We run robotics contests in school halls and build our own show equipment.
We need a radio-driven mascot robot that roams among visitors; it carries nothing and has no arm.

1. Quantity: one a year.
2. Look: a long black body with its nose slightly raised. A taller part behind it has a sloped front showing our number, 888, lit red and readable at 15 m. On top sits a round head with a wide window and a silver dome. An amber light sweeps round.
3. Driving: steered by sight from our two-stick radio, at up to 1.5 m/s and 1 m/s². It turns on the spot.
4. Size: passes a doorway 900 mm clear, whichever way its wheels point. Fits a van space 1,300 mm long and 1,200 mm high.
5. Mass: 90 kg at most. One person can push it on the level with the power off.
6. Floors: dry and indoors, with ramps of 1 in 12 and door sills of 10 mm. No marks and no punctures.
7. Visitors lean on it: 400 N down on the front body or on the taller part, 200 N on the head. It must not tip over.
8. It stops and holds, also on a ramp, when its stop button is pressed or when radio or supply fails. Fingers cannot reach the turning drive.
9. Supply: 24 V, 680 W at most, with two hours' driving on a charge. Our charger has a three-pin XLR plug: pin 1 plus, pin 2 minus, pin 3 joined to minus. The robot must not drive while plugged in.
10. One person changes the batteries with one spanner, lifting no more than 12 kg at a time.
11. Cost: parts and outside work under €6,000.
12. We are a two-person wood and metal workshop. Tooling money ends at timber formers, and our press brake cannot fold a deep, narrow U.

**Design reasoning**

**What ramps, sills and leaning visitors ask**

1. **Drive torque.** I budget 68 kg, or 667 N. A 1-in-12 ramp takes 55 N, rolling about 13 N and gaining speed at 1 m/s² 68 N. On wheels of 159 mm radius that is 136 × 0.159 / 2 = 10.8 N m each. A 10 mm sill briefly asks 276 N × 55 mm = 15.2 N m of each wheel.
2. **Tipping.** A 400 N lean on the middle of the tower's top acts 359 mm behind the axle: 144 N m. With the centre of mass about 100 mm ahead of the axle, the weight holds the nose down with only 67 N m.

**Turning on the spot without falling backwards**

3. **Drive axle near the middle.** The nose corners then sweep a radius of 630 mm. With the axle at the tail they would sweep over 1,100 mm. Two 10.5 kg batteries, one on each side of the front castor beam, keep the weight forward.
4. **A sprung third castor behind.** Without it the robot tips at 67 / 0.359 = 187 N. A rigid one would lift the drive wheels at the foot of a ramp. So it sits on an arm hinged over the axle, 14 mm clear of a level floor, because it sinks 10 × 367 / 315 = 12 mm as the nose climbs a 10 mm sill. Two springs of 1.34 N/mm, pressed 72.5 mm, give 97 N each at 167.5 mm: 33 N m. The castor thus takes about 89 N before the arm yields. The arm swings 4.3° between rubber buffers.

**Driving each wheel with a 250 W motor**

5. **Motors.** Fully on at their rated load, two 250 W motors would draw 2 × 13 A × 24 V = 624 W, which fits the 680 W limit; two of 350 W would not. Switched on for half of the time, as in point 15, they draw 312 W at that load. Each has a bought 8:1 worm gearbox, and a belt adds 224/75. So 0.6 N m × 8 × 2.99 × 0.78 = 11.2 N m at the wheel, and 22 N m at the driver's 25 A.
6. **Belt, not direct drive.** With the gearbox on its feet and its output on the wheel's axis, the motor would hang through the floor board. The belt lets it lie above the rail, and the wheel turns on a fixed axle. The gearbox stands on a steel slide; a jack screw sets the belt's 400 N pull, and two bolts clamp the slide. The pulley's hub needs a slot 91 mm long in the belt guard, which would let fingers in. So a folded 1.5 mm plate, bolted under the slide, travels with the gearbox and covers it.
7. **Axle.** It is a 20 mm S355 bar. At the rail's face, 700 N on one wheel, the belt's pull and a 200 N sideways shove add to 700 × 0.1495 + 400 × 0.0795 + 200 × 0.159 = 168 N m. Over 785 mm³ that is 214 MPa, against a yield of 345 at this thickness.
8. **Holding.** Each motor has a spring-applied brake that closes without current. A lever takes the gearbox out of gear for pushing.

**Wheels without marks or punctures**

9. **Drive wheels.** Solid grey wheelchair tyres cannot stretch from a 203 mm seat over 244 mm flanges. The nylon rim is therefore split, and ten screws draw its halves together and carry the belt ring.
10. **Castors.** A folded fork is beyond the brake, so three steel plates are welded. The 12 mm stem runs in two 6001 bearings 38 mm apart. With 700 N on the wheel and a 170 N push against a step, the lower one carries (700 × 42 + 170 × 94) / 38 + 170 = 1.4 kN, of a static 2.4.

**A body that needs no mould**

11. **Plywood on pine battens.** A moulded shell would spend the budget on one mould. Panels are 6 mm; the tops of lid and tower are 12 mm. The lid's pocket leaves 8 mm: as a strip 250 mm wide over 418 mm, 400 N gives 16 MPa, against some 30 for plywood.
12. **Head.** Drum and dome are spun from 1.5 mm aluminium over timber formers. A rolled drum would show a seam, and a dome cannot be rolled.
13. **Amber light.** A turning lamp would need a slip ring. I keep the lamp still and turn a reflector round it at 160 rpm, through 17 and 51 teeth. The 0.04 N m rated at the reflector has only friction to overcome.

**Cutting the drive when anything fails**

14. Key switch and stop button form one loop, and the contactor coil is fed from behind it. A lost signal also drops the contactor, as does the charger's third pin.
15. The operator closes the steering loop, so there are no encoders. The motors could reach 2.8 m/s; the controller holds them to 1.5. It also switches them on for at most half of the time, so that both at 25 A draw no more than 2 × 25 × 0.5 = 25 A from the supply.
16. Power leads are 6 mm² and motor leads 4 mm². One seven-pole plug joins chassis and body. A 24 to 12 V converter feeds the lamps, so both batteries drain evenly.

**Making one**

- Frame: steel tube and flat bar, sawn, drilled and welded in a jig. Square cuts, and a 5° mitre on each post, suit the saw.
- Slides, forks, tray and cover plates: laser-cut, with at most simple bends.
- Hubs, belt rings, pulleys and spacers: turned from bar or tube.
- Wheels, rim rings and belt guards: nylon powder, which needs no tool for their ribs and pockets.
- Body: laser-cut or routed plywood, glued and screwed.
- Bought: gearmotors, tyres, bearings, batteries, electrical units and the amber lens.

**Assembly and service**

1. Weld and paint the frame; hang the rear arm and its springs.
2. Build and bolt in the castors; fit floor, battery pan and electronics tray.
3. Screw down the lower guards; lower in the gearmotors, each with its slot cover, slid back.
4. Slide on the wheels with the belts hanging on their rings, lay the belts over the pulleys, jack them tight and close the guards.
5. Clamp and wire the batteries.
6. Lower on the box, then build up tower, amber light, head and service panel.
7. Set the lid on its magnets.

Batteries, fuses and belt adjusters lie under the lid. Two bolts there, a screw in each side and the loom plug free the whole body.

**Check against the brief**

1. One a year: met; no piece needs a mould.
2. Look: met. Figures 90 mm high, leaning back with the slope, fill 16 minutes of arc at 15 m, three times what normal sight needs; brightness is to be tested.
3. Speed and acceleration: not shown. On for half of the time, the motors fall below 2.8 / 2 = 1.4 m/s at rated load. The on-time limit must rise and the driver's current limit fall to match, yet leave 15.2 N m for the sill. Nothing measures wheel speed, so a test must follow. Your radio's make is still to be asked, to match the receiver. Turning on the spot: met by the layout.
4. Size: met. It is 790 mm wide, of 900, with both front castors turned outward, 1,163 mm long over the key, of 1,300, and 1,052 mm high, of 1,200.
5. Mass: to be weighed. The budget is 68 kg; the build may come nearer 77. Pushing out of gear is to be tested.
6. Ramp: torque suffices, as even at 77 kg climbing takes 6.1 N m a wheel, of 11.2 rated; grip is to be tested. Sill: to be tested. With the rear castor only 3 mm clear, I estimate that 10 mm would need a friction of 0.67, or a run-up, because the castor would take weight off the drive wheels. At 14 mm it sinks its 12 mm without touching, and the drive wheels' own climb asks 55 / 149 = 0.37. In return, a lean that lifts the nose rocks the robot 2° before the castor touches. Marking is to be tested; solid tyres cannot puncture.
7. Leaning: strength and balance are to be tested with weights, above all at the tower's rear corners, where there is little to spare. Elsewhere it should not tip (the nose's edge bears 667 × 215 / 239 = 600 N), but it does rock. The first 2° carry the middle of the tower's top 18 mm further back. From (67 + 33) / 0.377 = 265 N there the springs yield, at its rear edge from about 175 N. At 400 N it leans back about 6.5° onto the buffers, with the skirt close to the floor. Stiffer springs would take grip from the drive wheels on ramps. If the test weights tip it at a rear corner, two smaller castors set apart must replace the rear one.
8. Stopping and holding: to be tested, with the wheels raised first. Guards: missed at the wheels. Between the spokes, and behind the tyre, a finger reaches the ten turning pillars of the belt ring; a disc and a sleeve must cover them. The rest is to be tested with a test finger. Beside the ring the gap is 2.5 mm. On the inboard side the plate on each gearmotor covers the hub's slot along its whole travel, and leaves 1.5 mm round the hub, besides a 6 mm notch for its set screw.
9. Power: under 680 W by sum, but to be measured, as the driver's current limit may stray. Switched fully on, two motors at 25 A would draw 1,200 W. Switched on for half of the time they take 2 × 25 × 0.5 × 24 = 600 W, or about 626 W with brakes, contactor and lamps. This costs speed under load, as reckoned above. Two hours: to be tested; at a two-hour rate 35 Ah × 0.7 / 2 allows a mean of 12 A. Charger lock-out: to be tested.
10. Batteries: weight met, at 10.5 kg each, of 12. Two wing nuts and the terminal bolts free them. The clamp must then be laid aside with its breaker and fuses still wired, which is to be tried.
11. Cost: not costed; quotes must be added up against €6,000 before release. The plywood body, bought gearmotors and timber formers serve it.
12. Workshop: met by the welded forks and timber formers.

One more weak spot: the front castors pass the body with only about 9 mm to spare. If they touch under load, the cut-outs in floor board and box sides must grow.

design.py (build123d, millimetres) builds the pieces and their assembly, and ends with product, the parts list, where each made piece names the folder of its shop programs. Its other words: bodies: what moves as one, the first standing still; joins: how the copies of a body hold; joints: a tree, each at 0 in the pose drawn; stops: copies that meet at the end of a range; couples: gears, screws, belts and cables; rolls: how it runs on the floor; springs: their two ends; cables: drawn only; order: each copy with the way it comes from, and how far; show: about six seconds of the product at work; along: threaded on before the wire is fixed; yearly: how many are made in a year; spec: the ratings, loads, sizes and flows of such a product; drives: what moves each axis; unit: two parts of one bought reducer or screw. Part 1 of 4:

FILE: design.py
"""Radio-driven mascot robot: a plywood body and a domed head on a belt-driven power-chair chassis.

The nose is -x and the left side -y. The origin lies on the floor under the middle of the drive axle.
"""
import math
from functools import cache

from build123d import *


SIDES = (-1, 1)  # left, right; the right side mirrors the left

# ---- Drive wheels (z of these pieces points outward along the axle)
TYRE_R, TYRE_W, TYRE_SQUEEZE, TYRE_STRETCH, TREAD_BLOCKS = 159, 54, 1, 2.5, 90  # 12 1/2 x 2 1/4, ETRTO 57-203
AXLE_Z, WHEEL_Y = TYRE_R, 302
WELL_R, WELL_W, WELL_TOP_R, RIM_SPLIT = 101.5, 30, 108, -9  # the tyre's 203 seat, parted so that the tyre slides on
RIM_R, RIM_W, RIM_T, RIM_RIDGE_R, RIM_INSIDE_R = 122, 48, 3, 112, WELL_R - 4
SPOKES, SPOKE_ANGLE, SPOKE_ROOT_W, SPOKE_TIP_W, SPOKE_T, RIB_W = 5, -88, 22, 15, 12, 6
BOSS_D, HUB_D, HUB_L, HUB_BORE, HUB_PLAY = 52, 42, 56, 29, 0.2
HUB_FLANGE_D, HUB_FLANGE_T, HUB_SCREW_R, HUB_BOSS_D, HUB_PILOT_L = 72, 4, 31, 11, 17  # a screw into the root of each spoke
LUG_R, LUG_D, LUG_SPREAD, LUG_IN, LUG_OUT, LUG_BORE = 94, 14, 7, -WELL_W / 2, 6, 8
LUG_ANGLES = [360 / SPOKES * k + way * LUG_SPREAD for k in range(SPOKES) for way in SIDES]
WHEEL_BEARING = (17, 35, 10, 22.8)  # 6003: bore, outside, width, inner ring
AXLE_D, AXLE_SHOULDER = 20, WHEEL_Y - HUB_L / 2
AXLE_END, AXLE_THREAD, AXLE_TAP_L, AXLE_DRILL_L = AXLE_SHOULDER + HUB_L - 0.5, 10, 22, 28
LEAD_IN = 0.5  # chamfer of bores, seats and shaft ends
EDGE_BREAK = 0.4  # chamfer of cut edges that a hand meets
METAL_PRESS, ACETAL_PRESS = 0.014, 0.08  # by which a seat is smaller than its bearing
WELL_RIBS, WELL_RIB_D = 20, 3  # bite into the tyre
JOURNAL_PLAY = 0.015  # a journal slides into its inner ring
NYLON_PILOT = 2.8  # for 3.5 tapping screws

# ---- Belt drive, 3:1, with SPZ grooves to ISO 4183
BELT_Y, BELT_H, DATUM_W, DATUM_DEPTH, GROOVE_DEPTH = 232, 8, 8.5, 2, 11
RING_D, RING_BORE, RING_W, RING_GROOVE_Z, RING_GROOVE_ANGLE = 228, 174, 20, 8, 38
PULLEY_D, PULLEY_W, PULLEY_HUB_D, PULLEY_HUB_L, PULLEY_GROOVE_ANGLE = 79, 14, 36, 10, 34
PILLAR_D, SPIGOT_D, REGISTER_DEPTH = 11, LUG_BORE - 0.05, 3
REGISTER_D, RING_SEAT = 2 * LUG_R + PILLAR_D + 0.1, RING_W - REGISTER_DEPTH  # a recess centres the ring on the pillars' feet
PILLAR_L = WHEEL_Y + LUG_IN - (BELT_Y - RING_GROOVE_Z + RING_SEAT)
OUTPUT_D, KEY_W, KEY_L, KEY_SEAT, KEYWAY_TO = 17, 5, 20, 3, 10.8  # parallel key to DIN 6885
PULLEY_BORE = OUTPUT_D + 0.02  # slides on the bought shaft

# ---- Gearmotor, about its output axis; the motor lies toward +x
GEARBOX_X, GEARBOX_Y, GEARBOX_R, GEARBOX_W, GEARBOX_FOOT = -166, 178, 42, 68, 71
WORM_DROP, WORM_RATIO, WORM_SHAFT_D = 30.35, 8, 12  # five starts, 40 teeth
MOTOR_D, CAN_FROM, CAN_TO, BELL_TO, BRAKE_TO, BRAKE_D = 80, 50, 200, 222, 256, 70
STACK_FROM, STACK_TO, BRUSH_X, MOTOR_SOCKET_X, MOTOR_SOCKET_Z = 70, 165, 188, 140, 46
GEARBOX_FEET = [(x, y) for x in (-26, 26) for y in (-18, 18)]
LEVER_Z, LEVER_L, LEVER_W, LEVER_T, LEVER_THROW, LEVER_STEM = 48, 50, 10, 8, 60, 10  # it takes the output out of gear, for pushing

# ---- Frame
TUBE, DEEP_TUBE, TUBE_WALL, TUBE_R = 25, 40, 2, 4  # hollow sections to EN 10219
RAIL_Y, RAIL_FRONT = 140, -500
RAIL_TOP, RAIL_BOTTOM = AXLE_Z + DEEP_TUBE / 2, AXLE_Z - DEEP_TUBE / 2
BAR_W, BAR_T, BEARER_L, FRONT_BEARER_L, BODY_BOLT_Y, BODY_LUG_H = 40, 6, 480, 68, 192, 24
FLOOR_T, FLOOR_FRONT, FLOOR_REAR, FLOOR_W, FLOOR_WAIST, FLOOR_STEP_X, SCALLOP_R = 15, -532, 183, 486, 436, -155, 112
FLOOR_NOSE_W, FLOOR_FLARE_X = 2 * RAIL_Y, -400  # under the front battery
EAR_FROM, EAR_TO, EAR_Y, FLOOR_SHOULDER = 122, 150, 240, 150  # ears for the belt guards, and room for a spanner behind them
FLOOR_BOLT_X, RAIL_SLEEVE_D = (-465, -285, -42, 165), 12  # sleeves keep the bolts from crushing the rails
M3_CLEAR, M4_CLEAR, M5_CLEAR, M6_CLEAR, M8_CLEAR = 3.4, 4.5, 5.5, 6.6, 8.4

# ---- Motor slides, about the gearbox's axis with y outward. A jack screw draws each one forward to the belt's pull of 400 N, and two bolts clamp it on its shelf
TAKE_UP, SLACK_OFF = 21, 31  # 18 and 25 between the pulleys' centres, as ISO 155 asks for an SPZ 887
SLIDE_T, SLIDE_R, SLIDE_L, SLIDE_EDGE, SLOT_W, SLOT_PITCH, SLOT_Y = 5, 5, 140, 12, 6.4, 70, -58
TONGUE_Y, TONGUE_W, LIP_X, LIP_H, JACK_Z = BODY_BOLT_Y - GEARBOX_Y, 24, -130, 42, 32
SHELF_L, SHELF_X, SHELF_Y = 110, GEARBOX_X + (SLACK_OFF - TAKE_UP) / 2, RAIL_Y + (TUBE - BAR_W) / 2
SHELF_TAPS = [(end * SLOT_PITCH / 2, GEARBOX_Y + SLOT_Y - SHELF_Y) for end in SIDES]
SLIDE_Z = RAIL_TOP + BAR_T
OUTPUT_Z = SLIDE_Z + SLIDE_T + GEARBOX_FOOT

# ---- Belt guards, in the belt's plane about the axle. Each pair of radii is (round the ring, round the pulley)
PULLEY_AT = Vector(GEARBOX_X, OUTPUT_Z - AXLE_Z)
PULLEY_TIGHT, PULLEY_SLACK = PULLEY_AT - Vector(TAKE_UP, 0), PULLEY_AT + Vector(SLACK_OFF, 0)
BELT_CENTRES, BELT_ANGLE = PULLEY_AT.length, math.degrees(math.atan2(PULLEY_AT.Y, PULLEY_AT.X))
GUARD_OUTSIDE, GUARD_INSIDE, GUARD_RING_R, GUARD_HUB_R = (120.5, 54), (118, 52), 116.5, 19.5
GUARD_W, GUARD_WALL, GUARD_LUG_W, GUARD_LUG_T = 20, 1.5, 12, 8
GUARD_JOINTS, GUARD_FEET_X = [(132, 0), (-230, 146)], (132, -190)  # where the two halves are screwed together, and the lower one to the floor
COVER_T, COVER_Y, COVER_IN, COVER_FOOT_L, COVER_LAP, COVER_NOTCH = 1.5, 41.2, -24, 72, 5, 6  # a plate on each gearmotor, about its axis, covers the slot for its pulley's hub

# ---- Castors (the wheel trails toward +x of the fork)
CASTOR_X, CASTOR_Y, CASTOR_ANGLE, CASTOR_R, CASTOR_W, TRAIL = -357, 277, -107, 76, 32, 42
REAR_CASTOR_X, REAR_CASTOR_LIFT = 325, 14  # stays clear of the floor while the front castors climb a 10 mm sill
STEM_BEARING, CASTOR_BEARING = (12, 28, 8, 17.1), (8, 22, 7, 12.5)  # 6001 and 608
SOCKET_D, SOCKET_H, SOCKET_RISE, SOCKET_BORE, SOCKET_GAP = 36, 46, 10, 24, 22
TANG, TANG_L, TANG_BOLTS, TANG_BEVEL, SEAM_W, SEAM_DEPTH = 20.6, 85, (39, 69), 2, 6, 1  # relieved for the tube's inside corners and its weld seam
BEVEL_OFFSET = 1.5  # of the chamfer cutter, which leaves a cone where the bevel runs out
BEAM_Z = RAIL_TOP + TUBE / 2
TANG_Z = -SOCKET_RISE - TANG / 2
SOCKET_TOP, COLLAR_T, COLLAR_D = BEAM_Z - TANG_Z, 3, 17
CROWN_TOP = SOCKET_TOP - SOCKET_H - COLLAR_T
FORK_T, FORK_GAP, CROWN_W, FORK_NECK, FORK_EYE_R = 3, 42, 34, 14, 12
CROWN_T = 6  # welded between the legs, as the brake bends no U this deep
FORK_DROP, CROWN_HOLE = CROWN_TOP - CASTOR_R, STEM_BEARING[0] + 0.3
STEM_HEAD_AF, STEM_HEAD_T, STEM_THREAD, STEM_THREAD_L, STEM_RELIEF, STEM_RELIEF_D = 19, 6, 10, 13, 2.5, 7.9
STEM_JOURNAL = CROWN_T + COLLAR_T + SOCKET_H + 0.5
CASTOR_RIM_R, CASTOR_RIM_W, CASTOR_WELL_R, CASTOR_WELL_W = 62, 26, 57, 18
CASTOR_HUB_D, CASTOR_HUB_L, CASTOR_HUB_BORE, CASTOR_HOLES_R, CASTOR_HOLE_D = 36, 32, 18, 38, 24

# ---- The rear castor's arm. It is hinged over the axle, so that its stem stays upright when the robot pitches
# Two preloaded springs hold it down on its stop. They give way at the foot of a ramp, and leave the drive wheels their grip.
# A hard lean on the tower rocks the robot back until the arm stands on its bump buffers.
ARM_Z, ARM_NOSE, ARM_SWING = BEAM_Z + REAR_CASTOR_LIFT, 16, 4.3
PIVOT_D, PIVOT_L, PIVOT_BOLT, PIVOT_PLAY, PIVOT_LUG_R = 16, 80, 10, 0.2, 16
BUSH_D, BUSH_L, BUSH_FLANGE_D, BUSH_FLANGE_T = 12, 15, 18, 1
PIVOT_LUG_Y = PIVOT_L / 2 + BUSH_FLANGE_T + PIVOT_PLAY
REAR_BEAM_Z, SPRING_Y, SPRING_PLATE_L, SPRING_PLATE_HOLE = 295, 38, 120, 11
SPRING_WIRE, SPRING_D, SPRING_COILS, SPRING_FREE = 3.2, 40, 16, 159
GUIDE_D, GUIDE_L, GUIDE_FLANGE_T, BUFFER = 30.5, 65.9, 3, (7.8, 30, 10)  # the buffers grip their bolt
SPRING_FOOT, SPRING_HEAD = ARM_Z - TUBE / 2, REAR_BEAM_Z - TUBE / 2 - GUIDE_FLANGE_T

# ---- Body. The box, its lid and the skirt are raked nose up about the axle, and sized in that frame.
RAKE = 5
SHELL = Pos(0, 0, AXLE_Z) * Rot(0, RAKE, 0) * Pos(0, 0, -AXLE_Z)
PLY, BATTEN, BODY_W = 6, 25, 500
INSIDE_W = BODY_W - 2 * PLY
BATTEN_Y = INSIDE_W / 2 - BATTEN / 2
NOSE, TAIL, BOX_BOTTOM, DECK, BOX_END, STRIP_H = -574, 537, 88, 365, 229, 28
UNDER_DECK = DECK - PLY
BOX_SIDE_EDGE = [  # the lower edge from the nose back: round the castor, then round the drive wheel
    (NOSE, BOX_BOTTOM), (-458, BOX_BOTTOM), (-432, 124), (-421, 145), (-408, 148), (-402, 163), (-376, 176), (-342, 176), (-332, 169), (-238, 163), (-222, 128), (-204, 114),
    (-146, 114), (-150, 205), (-165, 232), (-146, 264), (-66, 266), (-40, 284), (40, 284), (62, 270), (192, 274), (198, 327), (BOX_END, 343)]
HATCHES = [(-526, -112, 340), (-345, -146, 410), (-10, 160, 380), (215, 420, 380)]  # from, to, width
SIDE_SCREW_X, STRIP_SCREW_X, DECK_SCREW_X = (-500, -340, -180, -20, 170), (262, 383, 504), (-520, -360, -200, -70)  # black heads, most of them under the tape
FOOT_FROM, FOOT_TO, FOOT_SCREW_X, FOOT_SIDE_X, FORMER_SCREW_X = 10, 490, (50, 240, 450), (90, 280, 410), (290, 355)
CORNER_L, CORNER_SIDE, CORNER_FACE = 230, (-85, 65), (-65, 85)  # battens and their screws
CROSS_L, CROSS_FACE, CROSS_TOP = INSIDE_W - 2 * BATTEN, (-170, 0, 170), (-120, 120)
TOP_BATTEN_X, TOP_BATTEN_L, TOP_SIDE, TOP_FACE = 350, 330, (-130, 0, 130), (-100, 80)
SCREW_CLEAR, SCREW_HEAD, PILOT, PLY_PILOT, EDGE_PILOT_L = 4, 7, 2.2, 2.5, 20  # for 3.5 wood screws
TAPE_W, TAPE_T = 24, 0.3  # half of the tape's width lies on each side of an edge
BOX_SEAM_X, BOX_SEAM_FOOT, LID_SEAM_X = 0, 284, 0  # upright strips, over the wheel and in the lid's sides
SKIRT_T, SKIRT_FRONT, SKIRT_REAR, SKIRT_R, SKIRT_TOP, SKIRT_HEM, SKIRT_TOE = 2, 145, 470, 70, UNDER_DECK - BATTEN, 98, 78
FORMER_T, FORMER_W, FORMER_FRONT, SKIRT_SCREW_X, SKIRT_SCREW_Y = 18, 36, 220, (250, 378), (-130, 0, 130)
BEARER_X = ((CASTOR_X - (SKIRT_TOP - BAR_T - AXLE_Z) * math.sin(math.radians(RAKE))) / math.cos(math.radians(RAKE)), 186)  # the front one over the castor beam
BEARER_IN, BODY_SCREW_Z = HATCHES[0][2] / 2 - BODY_BOLT_Y, UNDER_DECK - BATTEN / 2
LID_X, LID_L, LID_W, LID_H, INSET_L, INSET_W = -318, 430, 450, 80, 264, 250
LID_T, INSET_T, INSET_DEPTH, INSET_R, INSET_PLAY = 12, 2, 4, 8, 1  # the inset lies in a pocket of the top
LID_MAGNET, STRIKE, STRIKE_Y = (20, 2), (42, 36, 2), 200  # a magnet on each peg holds the lid to a strike under the deck
PEG_L, PEG_PLAY, PEG_SIDE, PEG_FACE = LID_H - LID_T + PLY - LID_MAGNET[1], 2, -10, 10  # the pegs locate the lid in the deck
PEG_X, PEG_Y = LID_L / 2 - PLY - BATTEN / 2, LID_W / 2 - PLY - BATTEN / 2
PEG_Z = DECK + LID_H - LID_T - PEG_L / 2


def raked(x, z):
    """Where a point of the raked body lies, as (x, z)."""
    point = (SHELL * Pos(x, 0, z)).position
    return point.X, point.Z


# ---- Tower
SLOPE_FOOT, SLOPE_TOP_X, TOWER_TOP, TOP_T = raked(-48, DECK), 165, 622, 12
TOWER_BACK, TOWER_HEEL = raked(TAIL, DECK)
TOWER_EDGE = [SLOPE_FOOT, (TOWER_BACK, TOWER_HEEL), (TOWER_BACK, TOWER_TOP), (SLOPE_TOP_X, TOWER_TOP)]
SLOPE = math.degrees(math.atan2(TOWER_TOP - SLOPE_FOOT[1], SLOPE_TOP_X - SLOPE_FOOT[0]))
SLOPE_FROM, SLOPE_TO, SLOPE_BATTEN_AT = 4, 312, 175  # along the slope from its foot
PLATE_AT, PLATE_W, PLATE_H, PLATE_T, PLATE_WINDOW = 172, 150, 112, 2, (84, 120)
PLATE_SCREWS = [(x, y) for x in (-49, 49) for y in (-68, 68)]
FIGURE_W, FIGURE_H, FIGURE_T, FIGURE_BAR, FIGURE_PITCH = 36, 90, 3, 12, 42
LED_SPOTS = [(x * (FIGURE_H - FIGURE_BAR) / 2, y * FIGURE_PITCH) for y in (-1, 0, 1) for x in (-1, 0, 1)]
SERVICE_Z, SERVICE_W, SERVICE_H, SERVICE_T, SERVICE_LAP, CONTROL_PITCH = 470, 270, 170, 2, 25, 65
SERVICE_SCREWS = [(x * (SERVICE_W / 2 - 10), y * (SERVICE_H / 2 - 10)) for x in SIDES for y in SIDES]
SWITCH_HOLE, XLR_HOLE, XLR_SCREWS, XLR_FLANGE = 22.3, 24, [(-9.5, 12), (9.5, -12)], (26, 31, 2)  # IEC 60947 holes and a D-size XLR cut-out
T_NUT_M4 = (4, 5.5, 6, 15, 1.2)  # thread, barrel, its length, flange, its thickness

# ---- Head, from the top of the tower
HEAD_X, DRUM_T, DRUM_H, DRUM_SHOULDER_R, DRUM_CENTRE_HOLE = 360, 1.5, 283, 9, 20
DRUM_FOOT_R, DRUM_WAIST_R, DRUM_NECK_R, DRUM_TOP_R, HOOPS_Z, HOOP_H = 190.5, 186.5, 183, 179.5, (58, 168), 8  # inside
WINDOW_FROM, WINDOW_TO, WINDOW_HALF_ANGLE, WINDOW_T, WINDOW_LAP, PANE_HALF_ANGLE = 97, 151, 105, 1, 9, 112
WINDOW_CORNER_R = 6
WINDOW_SCREWS = [(180 + way * 109, z) for way in SIDES for z in (107, 143)]
DOT_ANGLE, DOT_Z, DOT_PITCH, DOT_D = -90, 38, 9, 3.2
DOTS = [(i * DOT_PITCH, j * DOT_PITCH) for i in (-1, 0, 1) for j in (-1, 0, 1)]
DOTS_GAP, DOTS_STAND = 1, (32, 14)  # the cluster stands on the head's floor, behind the holes
HEAD_FLOOR_T, HEAD_BOLT_R, HEAD_CABLE_D, DRUM_SCREW_ANGLES = 18, 140, 40, (0, 120, 240)
HEAD_FLOOR_R, PAD_R, PAD_PLAY = DRUM_FOOT_R - 4, 25, 0.2  # the drum bears on three pads, at its screws
INSERT_D, INSERT_T, INSERT_PILLAR_L, HEAD_LAMP_X = 366, 3, 75, -70
DOME_RING_D, DOME_RING_BORE, DOME_RING_T, DOME_RING_BOLT_R = 381, 296, 5, 160
DOME_T, DOME_BASE_R, DOME_H, DOME_RIM_R, DOME_LIP, DOME_SCREW_R, DOME_SCREW_ANGLES = 1.5, 170, 140, 194, 8, 183, (60, 180, 300)  # inside

# ---- Beacon, from the top of its gasket
BEACON_X, BEACON_Y, BEACON_ANGLE, GASKET_T, GASKET_FITTED = 500, -207, 60, 3, 2
BASE_FLANGE_R, BASE_R, BASE_FLOOR, BASE_H, BASE_SCREW_R, BASE_SCREW_ANGLES = 56, 54, 5, 28, 38, (30, 150, 270)
LENS_R, LENS_TOP_R, LENS_SEAT, LENS_TOP, LENS_T, LENS_BEAD, LENS_LUG_ARC = 50, 46, 20, 108, 2, 0.9, 16
LENS_CATCH, LENS_ROOM = 0.4, 0.7  # by which the lugs reach over the bead, and the bead clears the wall between them
FLUTES, FLUTE_D, FLUTE_DEPTH = 24, 6, 0.5
MODULE, GEAR_TEETH, PINION_TEETH, BACKLASH, GEAR_Z, GEAR_T = 1, 51, 17, 0.2, 32, 7
PRINT_PLAY = 0.4  # of holes and pockets in printed pieces
PINION_Y = MODULE * (GEAR_TEETH + PINION_TEETH) / 2 + PRINT_PLAY / 2
POST_D, POST_COLLAR_D, POST_BORE, POST_BOSS_H, POST_FOOT_L, POST_THREAD_L = 12, 18, 6, 24, 16, 12
REFLECTOR_R, REFLECTOR_T, FOCAL_L, FOCUS_Z = 29, 1.5, 20, 70  # a paraboloid with the lamp at its focus
STALK, STALK_X, REFLECTOR_SEAT, HOLDER_D, HOLDER_H, BULB_D = (5, 8), 17.5, 4, 14, 18, 10
N20_W, N20_T, N20_L, WIRE_HOLE, PLUG_HOLE = 12, 10, 24, 8, 14

# ---- Batteries and electronics
BATTERY, BATTERY_X, BATTERY_POLES = (130, 195, 160), (-437, -277.5), [(35, -70, 180), (35, 70, 180)]  # size U1, on each side of the castor beam: plus, minus
PAN_T, PAN_W, PAN_LIP, PAN_R, ROD_X, ROD_L, ROD_END = 1.5, 199, 25, 1.5, (-516, -198.5), 210, 14
CLEAT_L = 150  # before and behind the batteries
BATTERY_PAD, PAD_FITTED = (120, 20, 3), 2  # foam under the clamp, which lets go with it
BATTERY_Z = RAIL_BOTTOM + PAN_T
CLAMP_TOP = BATTERY_Z + BATTERY[2] + PAD_FITTED + BAR_T
TRAY_T, TRAY_FRONT, TRAY_REAR, TRAY_W, TRAY_PILLAR_L = 4, -180, 100, 210, 90  # over the rear castor's arm, its front under the lid
TRAY_TOP = RAIL_BOTTOM + TRAY_PILLAR_L + TRAY_T
TRAY_PILLARS = [(x, side * (TRAY_W / 2 - 10)) for x in (TRAY_FRONT + 10, TRAY_REAR - 10) for side in SIDES]
CLAMP_UNITS = {"Breaker": ([(-445, 0)], [(-36, 0), (36, 0)]), "Link fuse": ([(-355, 0)], [(-29, 0), (29, 0)]),  # places on the clamp, and screws
               "Fuse holder": ([(-275, 0)], [(-26, 0), (26, 0)])}
TRAY_UNITS = {"Contactor": ([(-138, 62)], [(0, -32), (0, 32)]), "Return diode": ([(-62, 88)], [(-19, 0), (19, 0)]),  # places on the tray, and screws
              "Motor breaker": ([(-150, -22), (-150, 4)], [(-20, 0), (20, 0)]), "Converter": ([(-58, -76)], [(-33, 0), (33, 0)]),
              "Motor driver": ([(-62, 15)], [(x, y) for x in (-26, 26) for y in (-44, 44)])}
UNIT_FOOT, RECEIVER_AT, LOOM_X, LOOM_Y = 4, (60, 60), -132, -58
CLIP_W, CLIP_H, CLIP_BASE, DECK_CLIP_X, TOWER_CLIP = 20, 14, 3, (-60, 190), (250, -30)
BOARD_T, BOARD_PILLAR_L, BOARD_HOLE, PLUG_PITCH = 1.6, 12, 3.2, 13
SWITCH_BOARD_AT, SWITCH_BOARD = (42, -30), (110, 110)
SWITCH_BOARD_HOLES = [(x, y) for x in (-50, 50) for y in (-50, 50)]
SWITCH_BOARD_PLUGS = {f"J{k + 1}": (x, 42) for k, x in enumerate((-39, -26, -13, -2, 10, 23, 39))}  # supply, stop loop, coil, two brakes, converter, precharge and inhibit
SWITCH_BOARD_PIECES = dict(zip(SWITCH_BOARD_PLUGS, ("Switch board plug", "Loop plug", "Contactor plug", "Brake plug", "Brake plug", "Converter plug", "Inhibit plug")))
SWITCH_BOARD_PLUG_NAMES = list(dict.fromkeys(SWITCH_BOARD_PIECES.values()))
SIGNAL_HEADERS = [(32, -48), (-28, -48)]  # from the receiver, to the motor driver
PIN_PITCH, PIN_HOLE, PLUG_H = {"VH": 3.96, "XH": 2.5}, {"VH": 1.7, "XH": 1}, {"VH": 16, "XH": 10}  # JST series
PLUG_KINDS = {  # series and poles. On the switch board each duty has its own, with its two leads on the outer poles, so that no lead can be swapped
    "Switch board plug": ("VH", 2), "Loop plug": ("VH", 3), "Contactor plug": ("XH", 2), "Brake plug": ("XH", 3), "Converter plug": ("XH", 4), "Inhibit plug": ("XH", 5),
    "Lamp board plug": ("VH", 2), "Outlet board plug": ("VH", 2)}
LAMP_BOARD, LAMP_BOARD_PLUGS = (110, 148), {"J1": (18, -26)}
OUTLET_BOARD, OUTLET_BOARD_AT, OUTLET_BOARD_HOLES = (110, 34), (0, 38), [(-49, 0), (49, 0)]  # on the back of the service panel
OUTLET_BOARD_PLUGS = {f"J{k + 1}": (PLUG_PITCH * (k - 2.5), 5) for k in range(6)}  # beacon lamp, beacon motor, figures, 12 V in, blue dots, head lamp


# ================================================================ Where each copy stands

def facing(origin, x_dir, z_dir):
    return Location(Plane(origin, x_dir, z_dir))


def radial(radius, angle, z):
    """On a circle about z, with its own z pointing outward and its y up."""
    return Rot(0, 0, angle) * facing((radius, 0, z), (0, 1, 0), (1, 0, 0))


def polar(radius, angle):
    return radius * math.cos(math.radians(angle)), radius * math.sin(math.radians(angle))


def each(places, *steps):
    return [place * step for place in places for step in steps]


def row(batten, stations, face, skin=PLY):
    """Screws through a skin into one face of a batten, at stations along it."""
    return [batten * facing(Vector(x, 0, 0) + Vector(face) * (BATTEN / 2 + skin), (1, 0, 0), face) for x in stations]


def side_rows(battens, stations):
    """Screws through the left and the right skin into a left and a right batten."""
    return [screw for side, batten in zip(SIDES, battens) for screw in row(batten, stations, (0, side, 0))]


def face_rows(battens, stations, skin=PLY):
    return [screw for batten in battens for screw in row(batten, stations, (0, 0, 1), skin)]


def upright(x, y, z, way):
    """Stands a panel up with its outer face toward way and its own y up."""
    return facing((x, y, z), Vector(0, 0, 1).cross(Vector(way)), way)


FLIP = Rot(180, 0, 0)
WHEELS = [Pos(0, side * WHEEL_Y, AXLE_Z) * Rot(-side * 90, 0, 0) * Rot(0, 0, -side * SPOKE_ANGLE) for side in SIDES]
LUGS = each(WHEELS, *[Pos(*polar(LUG_R, angle)) for angle in LUG_ANGLES])
GEARBOXES = [Pos(GEARBOX_X, side * GEARBOX_Y, OUTPUT_Z) for side in SIDES]
OUTPUTS = [place * Rot(-side * 90, 0, 0) * Rot(0, 0, -side * 90) for side, place in zip(SIDES, GEARBOXES)]  # their x, and so the pulley's key, is up
MOTORS = each(GEARBOXES, Pos(0, 0, -WORM_DROP) * Rot(0, 90, 0))  # their z runs from the worm to the brake, their -x is up
PULLEY_Z = BELT_Y - GEARBOX_Y
REAR_POST_X = raked(BEARER_X[1], SKIRT_TOP - BAR_T)[0]
SPRING_X = REAR_POST_X - (TUBE + DEEP_TUBE) / 2
SPRINGS = [Pos(SPRING_X, side * SPRING_Y, SPRING_FOOT) for side in SIDES]
DROOP_STOPS = each(SPRINGS, Pos(0, 0, -BAR_T) * FLIP)
GUIDES = each(SPRINGS, Pos(0, 0, SPRING_HEAD + GUIDE_FLANGE_T - SPRING_FOOT) * FLIP)
PIVOT_ENDS = [Pos(0, 0, ARM_Z) * Rot(-side * 90, 0, 0) for side in SIDES]
SHELVES = [Pos(SHELF_X, side * SHELF_Y, RAIL_TOP + BAR_T / 2) * Rot(0, 0, 90 - side * 90) for side in SIDES]
SLIDE_BOLTS = each(SHELVES, *[Pos(x, y, BAR_T / 2 + SLIDE_T) for x, y in SHELF_TAPS])
JACKS = [upright(CASTOR_X - TUBE / 2, side * BODY_BOLT_Y, SLIDE_Z + JACK_Z, (-1, 0, 0)) for side in SIDES]
HUB_SCREWS = [polar(HUB_SCREW_R, 360 / SPOKES * k) for k in range(SPOKES)]
BATTERIES = [Pos(x, 0, BATTERY_Z) * Rot(0, 0, angle) for x, angle in zip(BATTERY_X, (180, 0))]  # poles outward, so that plus and minus of the pair lie far apart
BELT_PLANES = [Pos(0, side * BELT_Y, AXLE_Z) * Rot(90, 0, 0) for side in SIDES]
GUARD_FEET = [(x, side * BELT_Y) for side in SIDES for x in GUARD_FEET_X]
CASTORS = [Pos(CASTOR_X, -CASTOR_Y, 0), Pos(CASTOR_X, CASTOR_Y, 0), Pos(REAR_CASTOR_X, 0, REAR_CASTOR_LIFT)]
SOCKETS = [place * Pos(0, 0, SOCKET_TOP) * Rot(0, 0, angle) for place, angle in zip(CASTORS, (90, -90, 180))]
FORKS = [place * Pos(0, 0, CROWN_TOP) * Rot(0, 0, angle) for place, angle in zip(CASTORS, (CASTOR_ANGLE, CASTOR_ANGLE, 0))]
CASTOR_WHEELS = each(FORKS, Pos(TRAIL, 0, -FORK_DROP) * Rot(90, 0, 0))
TANG_HOLES = each(SOCKETS, *[facing((x, 0, TANG_Z), (1, 0, 0), (0, 1, 0)) for x in TANG_BOLTS])
FLOOR_HOLES = [(x, side * RAIL_Y) for x in FLOOR_BOLT_X for side in SIDES]
FLOOR_UNDER = [Pos(x, y, RAIL_BOTTOM - FLOOR_T) * FLIP for x, y in FLOOR_HOLES + [(x, 0) for x in ROD_X]]
TRAY_UNDER = [Pos(x, y, RAIL_BOTTOM - FLOOR_T) * FLIP for x, y in TRAY_PILLARS]
GEARBOX_BOLTS = each(GEARBOXES, *[Pos(x, y, -GEARBOX_FOOT - SLIDE_T - COVER_T) * FLIP for x, y in GEARBOX_FEET])
SWITCH_BOARD_PLACE = Pos(*SWITCH_BOARD_AT, TRAY_TOP + BOARD_PILLAR_L)
TRAY_TAPS, CLAMP_TAPS = [[(x + dx, y + dy) for places, screws in units.values() for x, y in places for dx, dy in screws] for units in (TRAY_UNITS, CLAMP_UNITS)]

STRINGERS = [SHELL * Pos(0, side * BATTEN_Y, UNDER_DECK - BATTEN / 2) for side in SIDES]
FOOT_BATTENS = [SHELL * Pos(0, side * BATTEN_Y, DECK + BATTEN / 2) for side in SIDES]
END_BATTENS = [SHELL * Pos(x, 0, UNDER_DECK - BATTEN / 2) * Rot(0, 0, angle) for x, angle in ((NOSE + PLY + BATTEN / 2, 90), (TAIL - PLY - BATTEN / 2, -90))]
BEARER_BATTENS = [SHELL * Pos(BEARER_X[1], 0, UNDER_DECK - BATTEN / 2) * Rot(0, 0, 90)]
FRONT_BEARERS = [SHELL * Pos(BEARER_X[0], side * BODY_BOLT_Y, SKIRT_TOP - BAR_T / 2) * Rot(0, 0, side * 90) for side in SIDES]
NOSE_BATTENS = [SHELL * Pos(NOSE + PLY + BATTEN / 2, side * BATTEN_Y, SKIRT_TOP - CORNER_L / 2) * Rot(0, -90, 0) for side in SIDES]
SLOPE_FACE = Pos(SLOPE_FOOT[0], 0, SLOPE_FOOT[1]) * Rot(0, -SLOPE, 0)  # its x runs up the slope
SLOPE_BATTENS = [SLOPE_FACE * Pos(SLOPE_BATTEN_AT, side * BATTEN_Y, -PLY - BATTEN / 2) for side in SIDES]
BACK_BATTENS = [Pos(TOWER_BACK - PLY - BATTEN / 2, side * BATTEN_Y, TOWER_TOP - TOP_T - CORNER_L / 2) * Rot(0, 90, 0) for side in SIDES]
TOP_BATTENS = [Pos(TOP_BATTEN_X, side * BATTEN_Y, TOWER_TOP - TOP_T - BATTEN / 2) for side in SIDES]
LID = SHELL * Pos(LID_X, 0, 0)
PEGS = [LID * Pos(end * PEG_X, side * PEG_Y, PEG_Z) * Rot(0, -90, 0) for end in SIDES for side in SIDES]
BODY_BOLTS = [SHELL * Pos(BEARER_X[0], side * BODY_BOLT_Y, DECK) for side in SIDES]  # from above, under the lid
BODY_SCREWS = [SHELL * upright(BEARER_X[1], side * BODY_W / 2, BODY_SCREW_Z, (0, side, 0)) for side in SIDES]  # from the sides, behind the wheels
LOOM = Pos(LOOM_X, LOOM_Y, TRAY_TOP) * Rot(0, 0, 180)
PAN_NUTS = [Pos(x, 0, BATTERY_Z + BATTEN) for x in ROD_X]
PLATE = SLOPE_FACE * Pos(PLATE_AT, 0, 0)
LAMP_BOARD_PLACE = PLATE * Pos(0, 0, -PLY - BOARD_PILLAR_L - BOARD_T)
SERVICE = upright(TOWER_BACK, 0, SERVICE_Z, (1, 0, 0))
OUTLET_BOARD_PLACE = SERVICE * Pos(*OUTLET_BOARD_AT, -BOARD_PILLAR_L) * FLIP
HEAD = Pos(HEAD_X, 0, TOWER_TOP)
HEAD_BOLTS = [polar(HEAD_BOLT_R, angle) for angle in range(45, 360, 90)]
RING_BOLTS = [polar(DOME_RING_BOLT_R, angle) for angle in range(0, 360, 90)]
DOME_SCREWS = [polar(DOME_SCREW_R, angle) for angle in DOME_SCREW_ANGLES]
DOME_Z = DRUM_H + DOME_RING_T
BEACON = Pos(BEACON_X, BEACON_Y, TOWER_TOP + GASKET_FITTED) * Rot(0, 0, BEACON_ANGLE)
BASE_SCREWS = [polar(BASE_SCREW_R, angle) for angle in BASE_SCREW_ANGLES]
POST_TOP = GEAR_Z + GEAR_T + 0.5
SKIRT_SCREW_Z = SKIRT_TOP - FORMER_T / 2

AT = {
    # frame
    "Rail": [Pos(0, side * RAIL_Y, AXLE_Z) for side in SIDES],
    "Rail sleeve": [Pos(x, side * RAIL_Y, RAIL_BOTTOM) for side in SIDES for x in FLOOR_BOLT_X],
    "Axle": [Pos(0, 0, AXLE_Z) * Rot(90, 0, 0)],
    "Castor beam": [Pos(CASTOR_X, 0, BEAM_Z) * Rot(0, 0, 90)],
    "Rear beam": [Pos(SPRING_X, 0, REAR_BEAM_Z) * Rot(0, 0, 90)],
    "Front post": [Pos(CASTOR_X, side * BODY_BOLT_Y, RAIL_TOP + TUBE) for side in SIDES],
    "Rear post": [Pos(REAR_POST_X, side * RAIL_Y, RAIL_TOP) for side in SIDES],
    "Front bearer": FRONT_BEARERS,
    "Bearer": [SHELL * Pos(BEARER_X[1], 0, SKIRT_TOP - BAR_T / 2) * Rot(0, 0, 90)],
    "Body lug": each(BODY_SCREWS, Pos(0, 0, -PLY - BATTEN - BAR_T / 2) * Rot(0, 0, 90)),
    "Motor shelf": SHELVES,
    "Pivot lug": [upright(0, side * PIVOT_LUG_Y, AXLE_Z, (0, side, 0)) for side in SIDES],
    "Floor": [Pos(0, 0, RAIL_BOTTOM - FLOOR_T)],
    "Floor bolt": [Pos(x, y, RAIL_TOP) for x, y in FLOOR_HOLES],
    "Floor washer": FLOOR_UNDER,
    "Floor nut": each(FLOOR_UNDER, Pos(0, 0, 1.6)),
    # the rear castor's arm
    "Rear stub": [Pos(0, 0, ARM_Z)],
    "Pivot tube": [PIVOT_ENDS[1] * Pos(0, 0, -PIVOT_L / 2)],
    "Pivot bush": each(PIVOT_ENDS, Pos(0, 0, PIVOT_L / 2)),
    "Pivot bolt": [PIVOT_ENDS[0] * Pos(0, 0, PIVOT_LUG_Y + BAR_T)],
    "Pivot nut": [PIVOT_ENDS[1] * Pos(0, 0, PIVOT_LUG_Y + BAR_T)],
    "Spring plate": [Pos(SPRING_X, 0, SPRING_FOOT - BAR_T / 2) * Rot(0, 0, 90)],
    "Arm spring": SPRINGS,
    "Spring guide": GUIDES,
    "Spring bolt": each(SPRINGS, Pos(0, 0, REAR_BEAM_Z + TUBE / 2 - SPRING_FOOT)),
    "Bump buffer": each(GUIDES, Pos(0, 0, GUIDE_L)),
    "Droop buffer": DROOP_STOPS,
    "Droop washer": each(DROOP_STOPS, Pos(0, 0, BUFFER[2])),
    "Droop nut": each(DROOP_STOPS, Pos(0, 0, BUFFER[2] + 2)),
    # castors
    "Castor socket": SOCKETS,
    "Socket bolt": each(TANG_HOLES, Pos(0, 0, TUBE / 2)),
    "Socket nut": each(TANG_HOLES, FLIP * Pos(0, 0, TUBE / 2)),
    "Stem bearing": each(SOCKETS, Pos(0, 0, -SOCKET_H + STEM_BEARING[2]) * FLIP, Pos(0, 0, -STEM_BEARING[2])),
    "Stem spacer": each(SOCKETS, Pos(0, 0, -SOCKET_H + STEM_BEARING[2])),
    "Stem collar": each(SOCKETS, Pos(0, 0, -SOCKET_H) * FLIP, Pos(0, 0, 0)),
    "Stem nut": each(SOCKETS, Pos(0, 0, COLLAR_T)),
    "Castor stem": each(FORKS, Pos(0, 0, -CROWN_T)),
    "Fork crown": each(FORKS, Pos(0, 0, -CROWN_T)),
    "Fork leg": each(FORKS, Pos(0, -FORK_GAP / 2, 0) * Rot(90, 0, 0), Pos(0, FORK_GAP / 2 + FORK_T, 0) * Rot(90, 0, 0)),
    "Castor wheel": CASTOR_WHEELS,
    "Castor tyre": CASTOR_WHEELS,
    "Castor bearing": each(each(CASTOR_WHEELS, FLIP, Pos()), Pos(0, 0, CASTOR_HUB_L / 2 - CASTOR_BEARING[2])),
    "Castor spacer": each(CASTOR_WHEELS, Pos(0, 0, CASTOR_BEARING[2] - CASTOR_HUB_L / 2)),
    "Castor collar": each(each(CASTOR_WHEELS, FLIP, Pos()), Pos(0, 0, CASTOR_HUB_L / 2)),
    "Castor bolt": each(CASTOR_WHEELS, Pos(0, 0, FORK_GAP / 2 + FORK_T)),
    "Castor nut": each(CASTOR_WHEELS, FLIP * Pos(0, 0, FORK_GAP / 2 + FORK_T)),
    # gearmotors
    "Gearbox case": GEARBOXES,
    "Freewheel lever": each(GEARBOXES, Pos(0, 0, LEVER_Z) * Rot(0, 0, 180 - LEVER_THROW / 2)),
    "Worm wheel": OUTPUTS,
    "Output shaft": OUTPUTS,
    "Output bearing": each(OUTPUTS, Pos(0, 0, -26), Pos(0, 0, 14)),
    "Output seal": each(OUTPUTS, Pos(0, 0, GEARBOX_W / 2 - 7)),
    "Gearbox cap": each(OUTPUTS, FLIP * Pos(0, 0, GEARBOX_W / 2 - 7)),
    "Worm shaft": MOTORS,
    "Worm bearing": each(MOTORS, Pos(0, 0, -36), Pos(0, 0, 36), Pos(0, 0, BELL_TO - 14)),
    "Motor stator": MOTORS,
    "Motor armature": MOTORS,
    "Brake": MOTORS,
    "Brake disc": each(MOTORS, Pos(0, 0, BELL_TO + 0.3)),
    "Motor plug": each(GEARBOXES, Pos(MOTOR_SOCKET_X, 0, MOTOR_SOCKET_Z - WORM_DROP)),
    "Gearbox washer": GEARBOX_BOLTS,
    "Gearbox bolt": each(GEARBOX_BOLTS, Pos(0, 0, 1.6)),
    "Left slide": [Pos(GEARBOX_X, -GEARBOX_Y, SLIDE_Z)],
    "Right slide": [Pos(GEARBOX_X, GEARBOX_Y, SLIDE_Z)],
    "Slot cover": [Pos(GEARBOX_X, side * GEARBOX_Y, SLIDE_Z) * Rot(0, 0, 90 - side * 90) for side in SIDES],
    "Slide washer": SLIDE_BOLTS,
    "Slide bolt": each(SLIDE_BOLTS, Pos(0, 0, 1.6)),
    "Jack washer": JACKS,
    "Jack screw": each(JACKS, Pos(0, 0, 1.6)),
    "Motor pulley": each(OUTPUTS, Pos(0, 0, PULLEY_Z)),
    "Pulley key": each(OUTPUTS, Pos(OUTPUT_D / 2 - KEY_SEAT, 0, PULLEY_Z - 5)),
    "Pulley set screw": each(OUTPUTS, radial(OUTPUT_D / 2 - KEY_SEAT + KEY_W + 8, 0, PULLEY_Z - PULLEY_W / 2 - PULLEY_HUB_L / 2)),
    "Belt": each(BELT_PLANES, Rot(0, 0, BELT_ANGLE)),
    "Left lower guard": BELT_PLANES[:1],
    "Right lower guard": BELT_PLANES[1:],
    "Left upper guard": BELT_PLANES[:1],
    "Right upper guard": BELT_PLANES[1:],
    "Guard foot screw": [Pos(x, y, RAIL_BOTTOM - FLOOR_T) * FLIP for x, y in GUARD_FEET],
    "Guard screw": each(BELT_PLANES, *[Pos(x, y + GUARD_LUG_T) * Rot(-90, 0, 0) for x, y in GUARD_JOINTS]),
    # drive wheels
    "Wheel": WHEELS,
    "Tyre": WHEELS,
    "Rim ring": WHEELS,
    "Wheel hub": WHEELS,
    "Hub screw": each(WHEELS, *[Pos(x, y, -HUB_L / 2) * FLIP for x, y in HUB_SCREWS]),
    "Wheel bearing": each(each(WHEELS, FLIP, Pos()), Pos(0, 0, HUB_L / 2 - WHEEL_BEARING[2])),
    "Wheel spacer": each(WHEELS, Pos(0, 0, WHEEL_BEARING[2] - HUB_L / 2)),
    "Belt ring": each(WHEELS, Pos(0, 0, LUG_IN - PILLAR_L - RING_SEAT)),
    "Ring pillar": each(LUGS, Pos(0, 0, LUG_IN - PILLAR_L)),
    "Ring washer": each(LUGS, Pos(0, 0, LUG_OUT)),
    "Ring screw": each(LUGS, Pos(0, 0, LUG_OUT + 1)),
    "Axle washer": each(WHEELS, Pos(0, 0, HUB_L / 2)),
    "Axle screw": each(WHEELS, Pos(0, 0, HUB_L / 2 + 2)),
    # batteries and electronics
    "Battery pan": [Pos(0, 0, RAIL_BOTTOM)],
    "Battery": BATTERIES,
    "Terminal boot": each(BATTERIES, *[Pos(x, y, BATTERY[2]) for x, y, _ in BATTERY_POLES]),
    "Battery rod": [Pos(x, 0, RAIL_BOTTOM - FLOOR_T - 12 + ROD_L) for x in ROD_X],
    "Battery cleat": [Pos(x, 0, BATTERY_Z + BATTEN / 2) * Rot(0, 0, 90) for x in ROD_X],
    "Battery pad": [Pos(x, 0, CLAMP_TOP - BAR_T) * FLIP for x in BATTERY_X],
    "Pan washer": PAN_NUTS,
    "Pan nut": each(PAN_NUTS, Pos(0, 0, 1.6)),
    "Battery clamp": [Pos(0, 0, CLAMP_TOP - BAR_T / 2)],
    "Clamp nut": [Pos(x, 0, CLAMP_TOP) for x in ROD_X],
    **{name: [Pos(*place, CLAMP_TOP) for place in places] for name, (places, _) in CLAMP_UNITS.items()},
    "Clamp screw": [Pos(x, y, CLAMP_TOP + UNIT_FOOT) for x, y in CLAMP_TAPS],
    "Loom socket": [LOOM],
    "Loom plug": [LOOM],
    "Cable clip": [SHELL * Pos(DECK_CLIP_X[0], LOOM_Y, UNDER_DECK) * FLIP, SHELL * Pos(DECK_CLIP_X[1], LOOM_Y, DECK), Pos(*TOWER_CLIP, TOWER_TOP - TOP_T) * FLIP],
    "Tray pillar": [Pos(x, y, RAIL_BOTTOM) for x, y in TRAY_PILLARS],
    "Pillar washer": TRAY_UNDER,
    "Pillar bolt": each(TRAY_UNDER, Pos(0, 0, 1.6)),
    "Pillar screw": [Pos(x, y, TRAY_TOP) for x, y in TRAY_PILLARS],
    "Tray": [Pos(0, 0, TRAY_TOP - TRAY_T)],
    **{name: [Pos(*place, TRAY_TOP) for place in places] for name, (places, _) in TRAY_UNITS.items()},
    "Unit screw": [Pos(x, y, TRAY_TOP + UNIT_FOOT) for x, y in TRAY_TAPS],
    "Receiver": [Pos(*RECEIVER_AT, TRAY_TOP)],
    "Switch board": [SWITCH_BOARD_PLACE],
    "Switch board pillar": [SWITCH_BOARD_PLACE * Pos(x, y, -BOARD_PILLAR_L) for x, y in SWITCH_BOARD_HOLES],
    "Switch board screw": [SWITCH_BOARD_PLACE * Pos(x, y, BOARD_T) for x, y in SWITCH_BOARD_HOLES],
    "Tray screw": [SWITCH_BOARD_PLACE * Pos(x, y, -BOARD_PILLAR_L - TRAY_T) * FLIP for x, y in SWITCH_BOARD_HOLES],
    **{name: [SWITCH_BOARD_PLACE * Pos(x, y, BOARD_T) for reference, (x, y) in SWITCH_BOARD_PLUGS.items() if SWITCH_BOARD_PIECES[reference] == name]
       for name in SWITCH_BOARD_PLUG_NAMES},
    # box
    "Deck": [SHELL * Pos(0, 0, UNDER_DECK)],
    "Lid strike": [LID * Pos(end * PEG_X, side * STRIKE_Y, UNDER_DECK - STRIKE[2]) for end in SIDES for side in SIDES],
    "Stringer": STRINGERS,
    "End batten": END_BATTENS,
    "Bearer batten": BEARER_BATTENS,
    "Bearer block": each(FRONT_BEARERS, Pos(0, 0, (BAR_T + BATTEN) / 2)),
    "Nose batten": NOSE_BATTENS,
    "Left box side": [SHELL * upright(0, -INSIDE_W / 2, 0, (0, -1, 0))],
    "Right box side": [SHELL * upright(0, INSIDE_W / 2, 0, (0, 1, 0))],
    "Nose panel": [SHELL * upright(NOSE + PLY, 0, 0, (-1, 0, 0))],
    "Tail strip": [SHELL * upright((BOX_END + TAIL) / 2, side * INSIDE_W / 2, 0, (0, side, 0)) for side in SIDES],
    "Tail end": [SHELL * upright(TAIL - PLY, 0, 0, (1, 0, 0))],
    "Deck screw": face_rows(STRINGERS, DECK_SCREW_X) + face_rows(END_BATTENS + BEARER_BATTENS, CROSS_TOP),
    "Box screw": side_rows(STRINGERS, SIDE_SCREW_X) + side_rows(NOSE_BATTENS, CORNER_SIDE),
    "Nose screw": face_rows(NOSE_BATTENS, CORNER_FACE) + row(END_BATTENS[0], CROSS_FACE, (0, 1, 0)),
    "Strip screw": side_rows(STRINGERS, STRIP_SCREW_X),
    "Tail screw": row(END_BATTENS[1], CROSS_FACE, (0, 1, 0)),
    "Skirt former": [SHELL * Pos(0, 0, SKIRT_TOP) * FLIP],
    "Former screw": [screw for stringer in STRINGERS for screw in row(stringer, FORMER_SCREW_X, (0, 0, -1), FORMER_T)],
    "Skirt": [SHELL],
    "Skirt screw": [SHELL * upright(x, side * INSIDE_W / 2, SKIRT_SCREW_Z, (0, side, 0)) for side in SIDES for x in SKIRT_SCREW_X]
                   + [SHELL * upright(SKIRT_REAR, y, SKIRT_SCREW_Z, (1, 0, 0)) for y in SKIRT_SCREW_Y],
    "Body washer": BODY_BOLTS + BODY_SCREWS,
    "Body bolt": each(BODY_BOLTS, Pos(0, 0, 1.6)),
    "Body screw": each(BODY_SCREWS, Pos(0, 0, 1.6)),
    "Box tape": [SHELL],
    # lid
    "Lid top": [LID * Pos(0, 0, DECK + LID_H - LID_T)],
    "Lid inset": [LID * Pos(0, 0, DECK + LID_H - INSET_DEPTH)],
    "Lid side": [LID * upright(0, side * (LID_W / 2 - PLY), DECK, (0, side, 0)) for side in SIDES],
    "Lid end": [LID * upright(end * (LID_L / 2 - PLY), 0, DECK, (end, 0, 0)) for end in SIDES],
    "Lid peg": PEGS,
    "Lid magnet": [LID * Pos(end * PEG_X, side * PEG_Y, UNDER_DECK) for end in SIDES for side in SIDES],
    "Lid side screw": side_rows(PEGS[:2], [PEG_SIDE]) + side_rows(PEGS[2:], [PEG_SIDE]),
    "Lid end screw": face_rows(PEGS[:2], [PEG_FACE]) + [screw for peg in PEGS[2:] for screw in row(peg, [PEG_FACE], (0, 0, -1))],
    "Lid tape": [LID * Pos(0, 0, DECK)],
    # tower
    "Foot batten": FOOT_BATTENS,
    "Foot screw": face_rows(FOOT_BATTENS, FOOT_SCREW_X, 0),
    "Tower batten": SLOPE_BATTENS + BACK_BATTENS,
    "Top batten": TOP_BATTENS,
    "Left tower side": [upright(0, -INSIDE_W / 2, 0, (0, -1, 0))],
    "Right tower side": [upright(0, INSIDE_W / 2, 0, (0, 1, 0))],
    "Slope panel": [SLOPE_FACE * Pos(0, 0, -PLY)],
    "Tower back": [upright(TOWER_BACK - PLY, 0, 0, (1, 0, 0))],
    "Tower top": [Pos(0, 0, TOWER_TOP - TOP_T)],
    "Tower screw": side_rows(SLOPE_BATTENS, CORNER_SIDE) + side_rows(BACK_BATTENS, CORNER_SIDE) + side_rows(TOP_BATTENS, TOP_SIDE),
    "Tower foot screw": side_rows(FOOT_BATTENS, FOOT_SIDE_X),
    "Slope screw": face_rows(SLOPE_BATTENS, CORNER_FACE),
    "Back screw": face_rows(BACK_BATTENS, CORNER_FACE),

    "Top screw": face_rows(TOP_BATTENS, TOP_FACE, TOP_T),
    "Tower tape": [Pos()],
    "Figure plate": [PLATE],
    "Red figure": [PLATE * Pos(0, k * FIGURE_PITCH, PLATE_T) for k in (-1, 0, 1)],
    "Plate screw": [PLATE * Pos(x, y, PLATE_T) for x, y in PLATE_SCREWS],
    "Lamp board": [LAMP_BOARD_PLACE],
    "Lamp board pillar": [LAMP_BOARD_PLACE * Pos(x, y, BOARD_T) for x, y in PLATE_SCREWS],
    "Lamp board screw": [LAMP_BOARD_PLACE * Pos(x, y) * FLIP for x, y in PLATE_SCREWS],
    "Lamp board plug": [LAMP_BOARD_PLACE * Pos(x, y) * Rot(0, 0, 90) * FLIP for x, y in LAMP_BOARD_PLUGS.values()],
    "Service panel": [SERVICE],
    "Service screw": [SERVICE * Pos(x, y, SERVICE_T) for x, y in SERVICE_SCREWS],
    "T-nut": [SERVICE * Pos(x, y, -PLY) * FLIP for x, y in SERVICE_SCREWS],
    "Stop button": [SERVICE * Pos(-CONTROL_PITCH, 0, SERVICE_T)],
    "Key switch": [SERVICE * Pos(0, 0, SERVICE_T)],
    "Charge socket": [SERVICE * Pos(CONTROL_PITCH, 0, SERVICE_T)],
    "Control nut": [SERVICE * Pos(k * CONTROL_PITCH, 0) * FLIP for k in (-1, 0)],
    "Charge socket screw": [SERVICE * Pos(CONTROL_PITCH + x, y, SERVICE_T + XLR_FLANGE[2]) for x, y in XLR_SCREWS],
    "Charge socket nut": [SERVICE * Pos(CONTROL_PITCH + x, y) * FLIP for x, y in XLR_SCREWS],
    "Outlet board": [OUTLET_BOARD_PLACE],
    "Outlet board pillar": [OUTLET_BOARD_PLACE * Pos(x, y, -BOARD_PILLAR_L) for x, y in OUTLET_BOARD_HOLES],
    "Outlet board screw": [OUTLET_BOARD_PLACE * Pos(x, y, BOARD_T) for x, y in OUTLET_BOARD_HOLES],
    "Panel screw": [OUTLET_BOARD_PLACE * Pos(x, y, -BOARD_PILLAR_L - SERVICE_T) * FLIP for x, y in OUTLET_BOARD_HOLES],
    "Outlet board plug": [OUTLET_BOARD_PLACE * Pos(x, y, BOARD_T) for x, y in OUTLET_BOARD_PLUGS.values()],
    # head
    "Head floor": [HEAD],
    "Head washer": [HEAD * Pos(x, y, -TOP_T) * FLIP for x, y in HEAD_BOLTS],
    "Head bolt": [HEAD * Pos(x, y, -TOP_T - 1.6) * FLIP for x, y in HEAD_BOLTS],
    "Insert pillar": [HEAD * Pos(x, y, HEAD_FLOOR_T) for x, y in HEAD_BOLTS],
    "Blue insert": [HEAD * Pos(0, 0, HEAD_FLOOR_T + INSERT_PILLAR_L)],
    "Insert screw": [HEAD * Pos(x, y, HEAD_FLOOR_T + INSERT_PILLAR_L + INSERT_T) for x, y in HEAD_BOLTS],
    "Head lamp": [HEAD * Pos(HEAD_LAMP_X, 0, HEAD_FLOOR_T)],
    "Drum": [HEAD],
    "Drum screw": [HEAD * radial(DRUM_FOOT_R + DRUM_T, angle, HEAD_FLOOR_T / 2) for angle in DRUM_SCREW_ANGLES],
    "Window": [HEAD],
    "Window screw": [HEAD * radial(DRUM_WAIST_R + DRUM_T, angle, z) for angle, z in WINDOW_SCREWS],
    "Window nut": [HEAD * radial(DRUM_WAIST_R - WINDOW_T - 0.03, angle, z) * FLIP for angle, z in WINDOW_SCREWS],
    "Blue dots": [HEAD * radial(DRUM_FOOT_R - DOTS_GAP, DOT_ANGLE, DOT_Z)],
    "Dome ring": [HEAD * Pos(0, 0, DRUM_H)],
    "Dome ring screw": [HEAD * Pos(x, y, DRUM_H - DRUM_T) * FLIP for x, y in RING_BOLTS],
    "Dome": [HEAD * Pos(0, 0, DOME_Z)],
    "Dome screw": [HEAD * Pos(x, y, DOME_Z + DOME_T) for x, y in DOME_SCREWS],
    # beacon
    "Beacon gasket": [BEACON * Pos(0, 0, -GASKET_FITTED)],
    "Beacon base": [BEACON],
    "Beacon screw": [BEACON * Pos(x, y, BASE_FLOOR) for x, y in BASE_SCREWS],
    "Lamp post": [BEACON],
    "Beacon lamp": [BEACON * Pos(0, 0, POST_TOP)],
    "Beacon motor": [BEACON * Pos(0, PINION_Y, BASE_FLOOR + N20_L)],
    "Beacon motor shaft": [BEACON * Pos(0, PINION_Y, BASE_FLOOR + N20_L) * Rot(0, 0, 90)],
    "Beacon pinion": [BEACON * Pos(0, PINION_Y, GEAR_Z) * Rot(0, 0, 90)],
    "Beacon gear": [BEACON * Pos(0, 0, GEAR_Z) * Rot(0, 0, 90)],
    "Reflector": [BEACON * Pos(0, 0, GEAR_Z + GEAR_T - REFLECTOR_SEAT)],
    "Beacon lens": [BEACON],
}
AT.update({f"{name} race": AT[name] for name in ("Wheel bearing", "Stem bearing", "Castor bearing")})  # the inner rings

# The screws that pass each wooden panel
PANEL_SCREWS = {
    "Deck": ["Deck screw"], "Left box side": ["Box screw"], "Nose panel": ["Nose screw"], "Tail strip": ["Strip screw"], "Tail end": ["Tail screw"],
    "Skirt former": ["Former screw"], "Lid side": ["Lid side screw"], "Lid end": ["Lid end screw"], "Left tower side": ["Tower screw", "Tower foot screw"],
    "Slope panel": ["Slope screw"], "Tower back": ["Back screw"], "Tower top": ["Top screw"],
}


def screw_spots(panel):
    """The heads of a panel's wood screws, on its outer face and in its own coordinates."""
    heads = [(AT[panel][0].inverse() * place).position for name in PANEL_SCREWS[panel] for place in AT[name]]
    return [tuple(head) for head in heads if head.Z > 0]


# ================================================================ Features that many pieces share

ON_FLOOR = (Align.CENTER, Align.CENTER, Align.MIN)
CUT = Mode.SUBTRACT


def section(*points, plane=Plane.XZ):
    """A closed outline as a sketch; on Plane.XZ it is the (radius, z) half section of a round piece."""
    with BuildSketch(plane) as sketch:
        with BuildLine():
            Polyline(*points, close=True)
        make_face()
    return sketch.sketch


def rod(d, z0, z1, *spots, mode=Mode.ADD):
    """Cylinders along z from z0 to z1, on the axis or at each (x, y)."""
    with Locations(*[(x, y, z0) for x, y in spots or [(0, 0)]]):
        Cylinder(d / 2, z1 - z0, align=ON_FLOOR, mode=mode)


def block(length, width, z0, z1, *spots, mode=Mode.ADD):
    with Locations(*[(x, y, z0) for x, y in spots or [(0, 0)]]):
        Box(length, width, z1 - z0, align=ON_FLOOR, mode=mode)


def holes(d, *spots):
    """Through holes along z."""
    if spots:
        with Locations(*spots):
            Cylinder(d / 2, 2 * BATTEN, mode=CUT)


def cross_holes(d, stations, z=0):
    """Through holes along y, at stations along x."""
    with Locations(*[(x, 0, z) for x in stations]):
        Cylinder(d / 2, 2 * BATTEN, rotation=(90, 0, 0), mode=CUT)


def wood_screw_holes(spots):
    with Locations(*spots):
        CounterSinkHole(SCREW_CLEAR / 2, SCREW_HEAD / 2, counter_sink_angle=90)


def tube_section(plane, width, height):
    with BuildSketch(plane) as sketch:
        RectangleRounded(width, height, TUBE_R)
        RectangleRounded(width - 2 * TUBE_WALL, height - 2 * TUBE_WALL, TUBE_R - TUBE_WALL, mode=CUT)
    return sketch.sketch


def rectangle(x0, x1, y0, y1):
    return section((x0, y0), (x1, y0), (x1, y1), (x0, y1), plane=Plane.XY)


def seats(bearing, press, bore, z0, z1):
    """Half section of a housing's bore, with a bearing seat and its lead-in at each end."""
    r, width = (bearing[1] - press) / 2, bearing[2]
    return section((0, z0), (r + LEAD_IN, z0), (r, z0 + LEAD_IN), (r, z0 + width), (bore / 2, z0 + width),
                   (bore / 2, z1 - width), (r, z1 - width), (r, z1 - LEAD_IN), (r + LEAD_IN, z1), (0, z1))


def groove_points(diameter, angle, z, depth=GROOVE_DEPTH):
    """Corners (radius, z) of an SPZ groove, or of the belt that lies in it."""
    lean = math.tan(math.radians(angle / 2))
    top, root = DATUM_W / 2 + DATUM_DEPTH * lean, DATUM_W / 2 - (depth - DATUM_DEPTH) * lean
    return [(diameter / 2, z - top), (diameter / 2 - depth, z - root), (diameter / 2 - depth, z + root), (diameter / 2, z + top)]


def circles(part, *corners):
    """The edges of a round piece that lie at corners (radius, z) of its half section."""
    return [edge for edge in part.edges().filter_by(GeomType.CIRCLE) if any(math.dist((edge.radius, edge.arc_center.Z), corner) < 0.01 for corner in corners)]


def sleeve(bore, outside, length):
    with BuildPart() as part:
        rod(outside, 0, length)
        rod(bore, 0, length, mode=CUT)
    return part.part


# ================================================================ Frame

RAIL_REAR = REAR_POST_X + TUBE / 2 + 5
BEAM_HALF = CASTOR_Y - SOCKET_GAP
BEAM_HOLES = [side * (CASTOR_Y - x) for side in SIDES for x in TANG_BOLTS]
REAR_BEAM_HALF = RAIL_Y + TUBE / 2
SPRING_HOLES = [(side * SPRING_Y, 0) for side in SIDES]
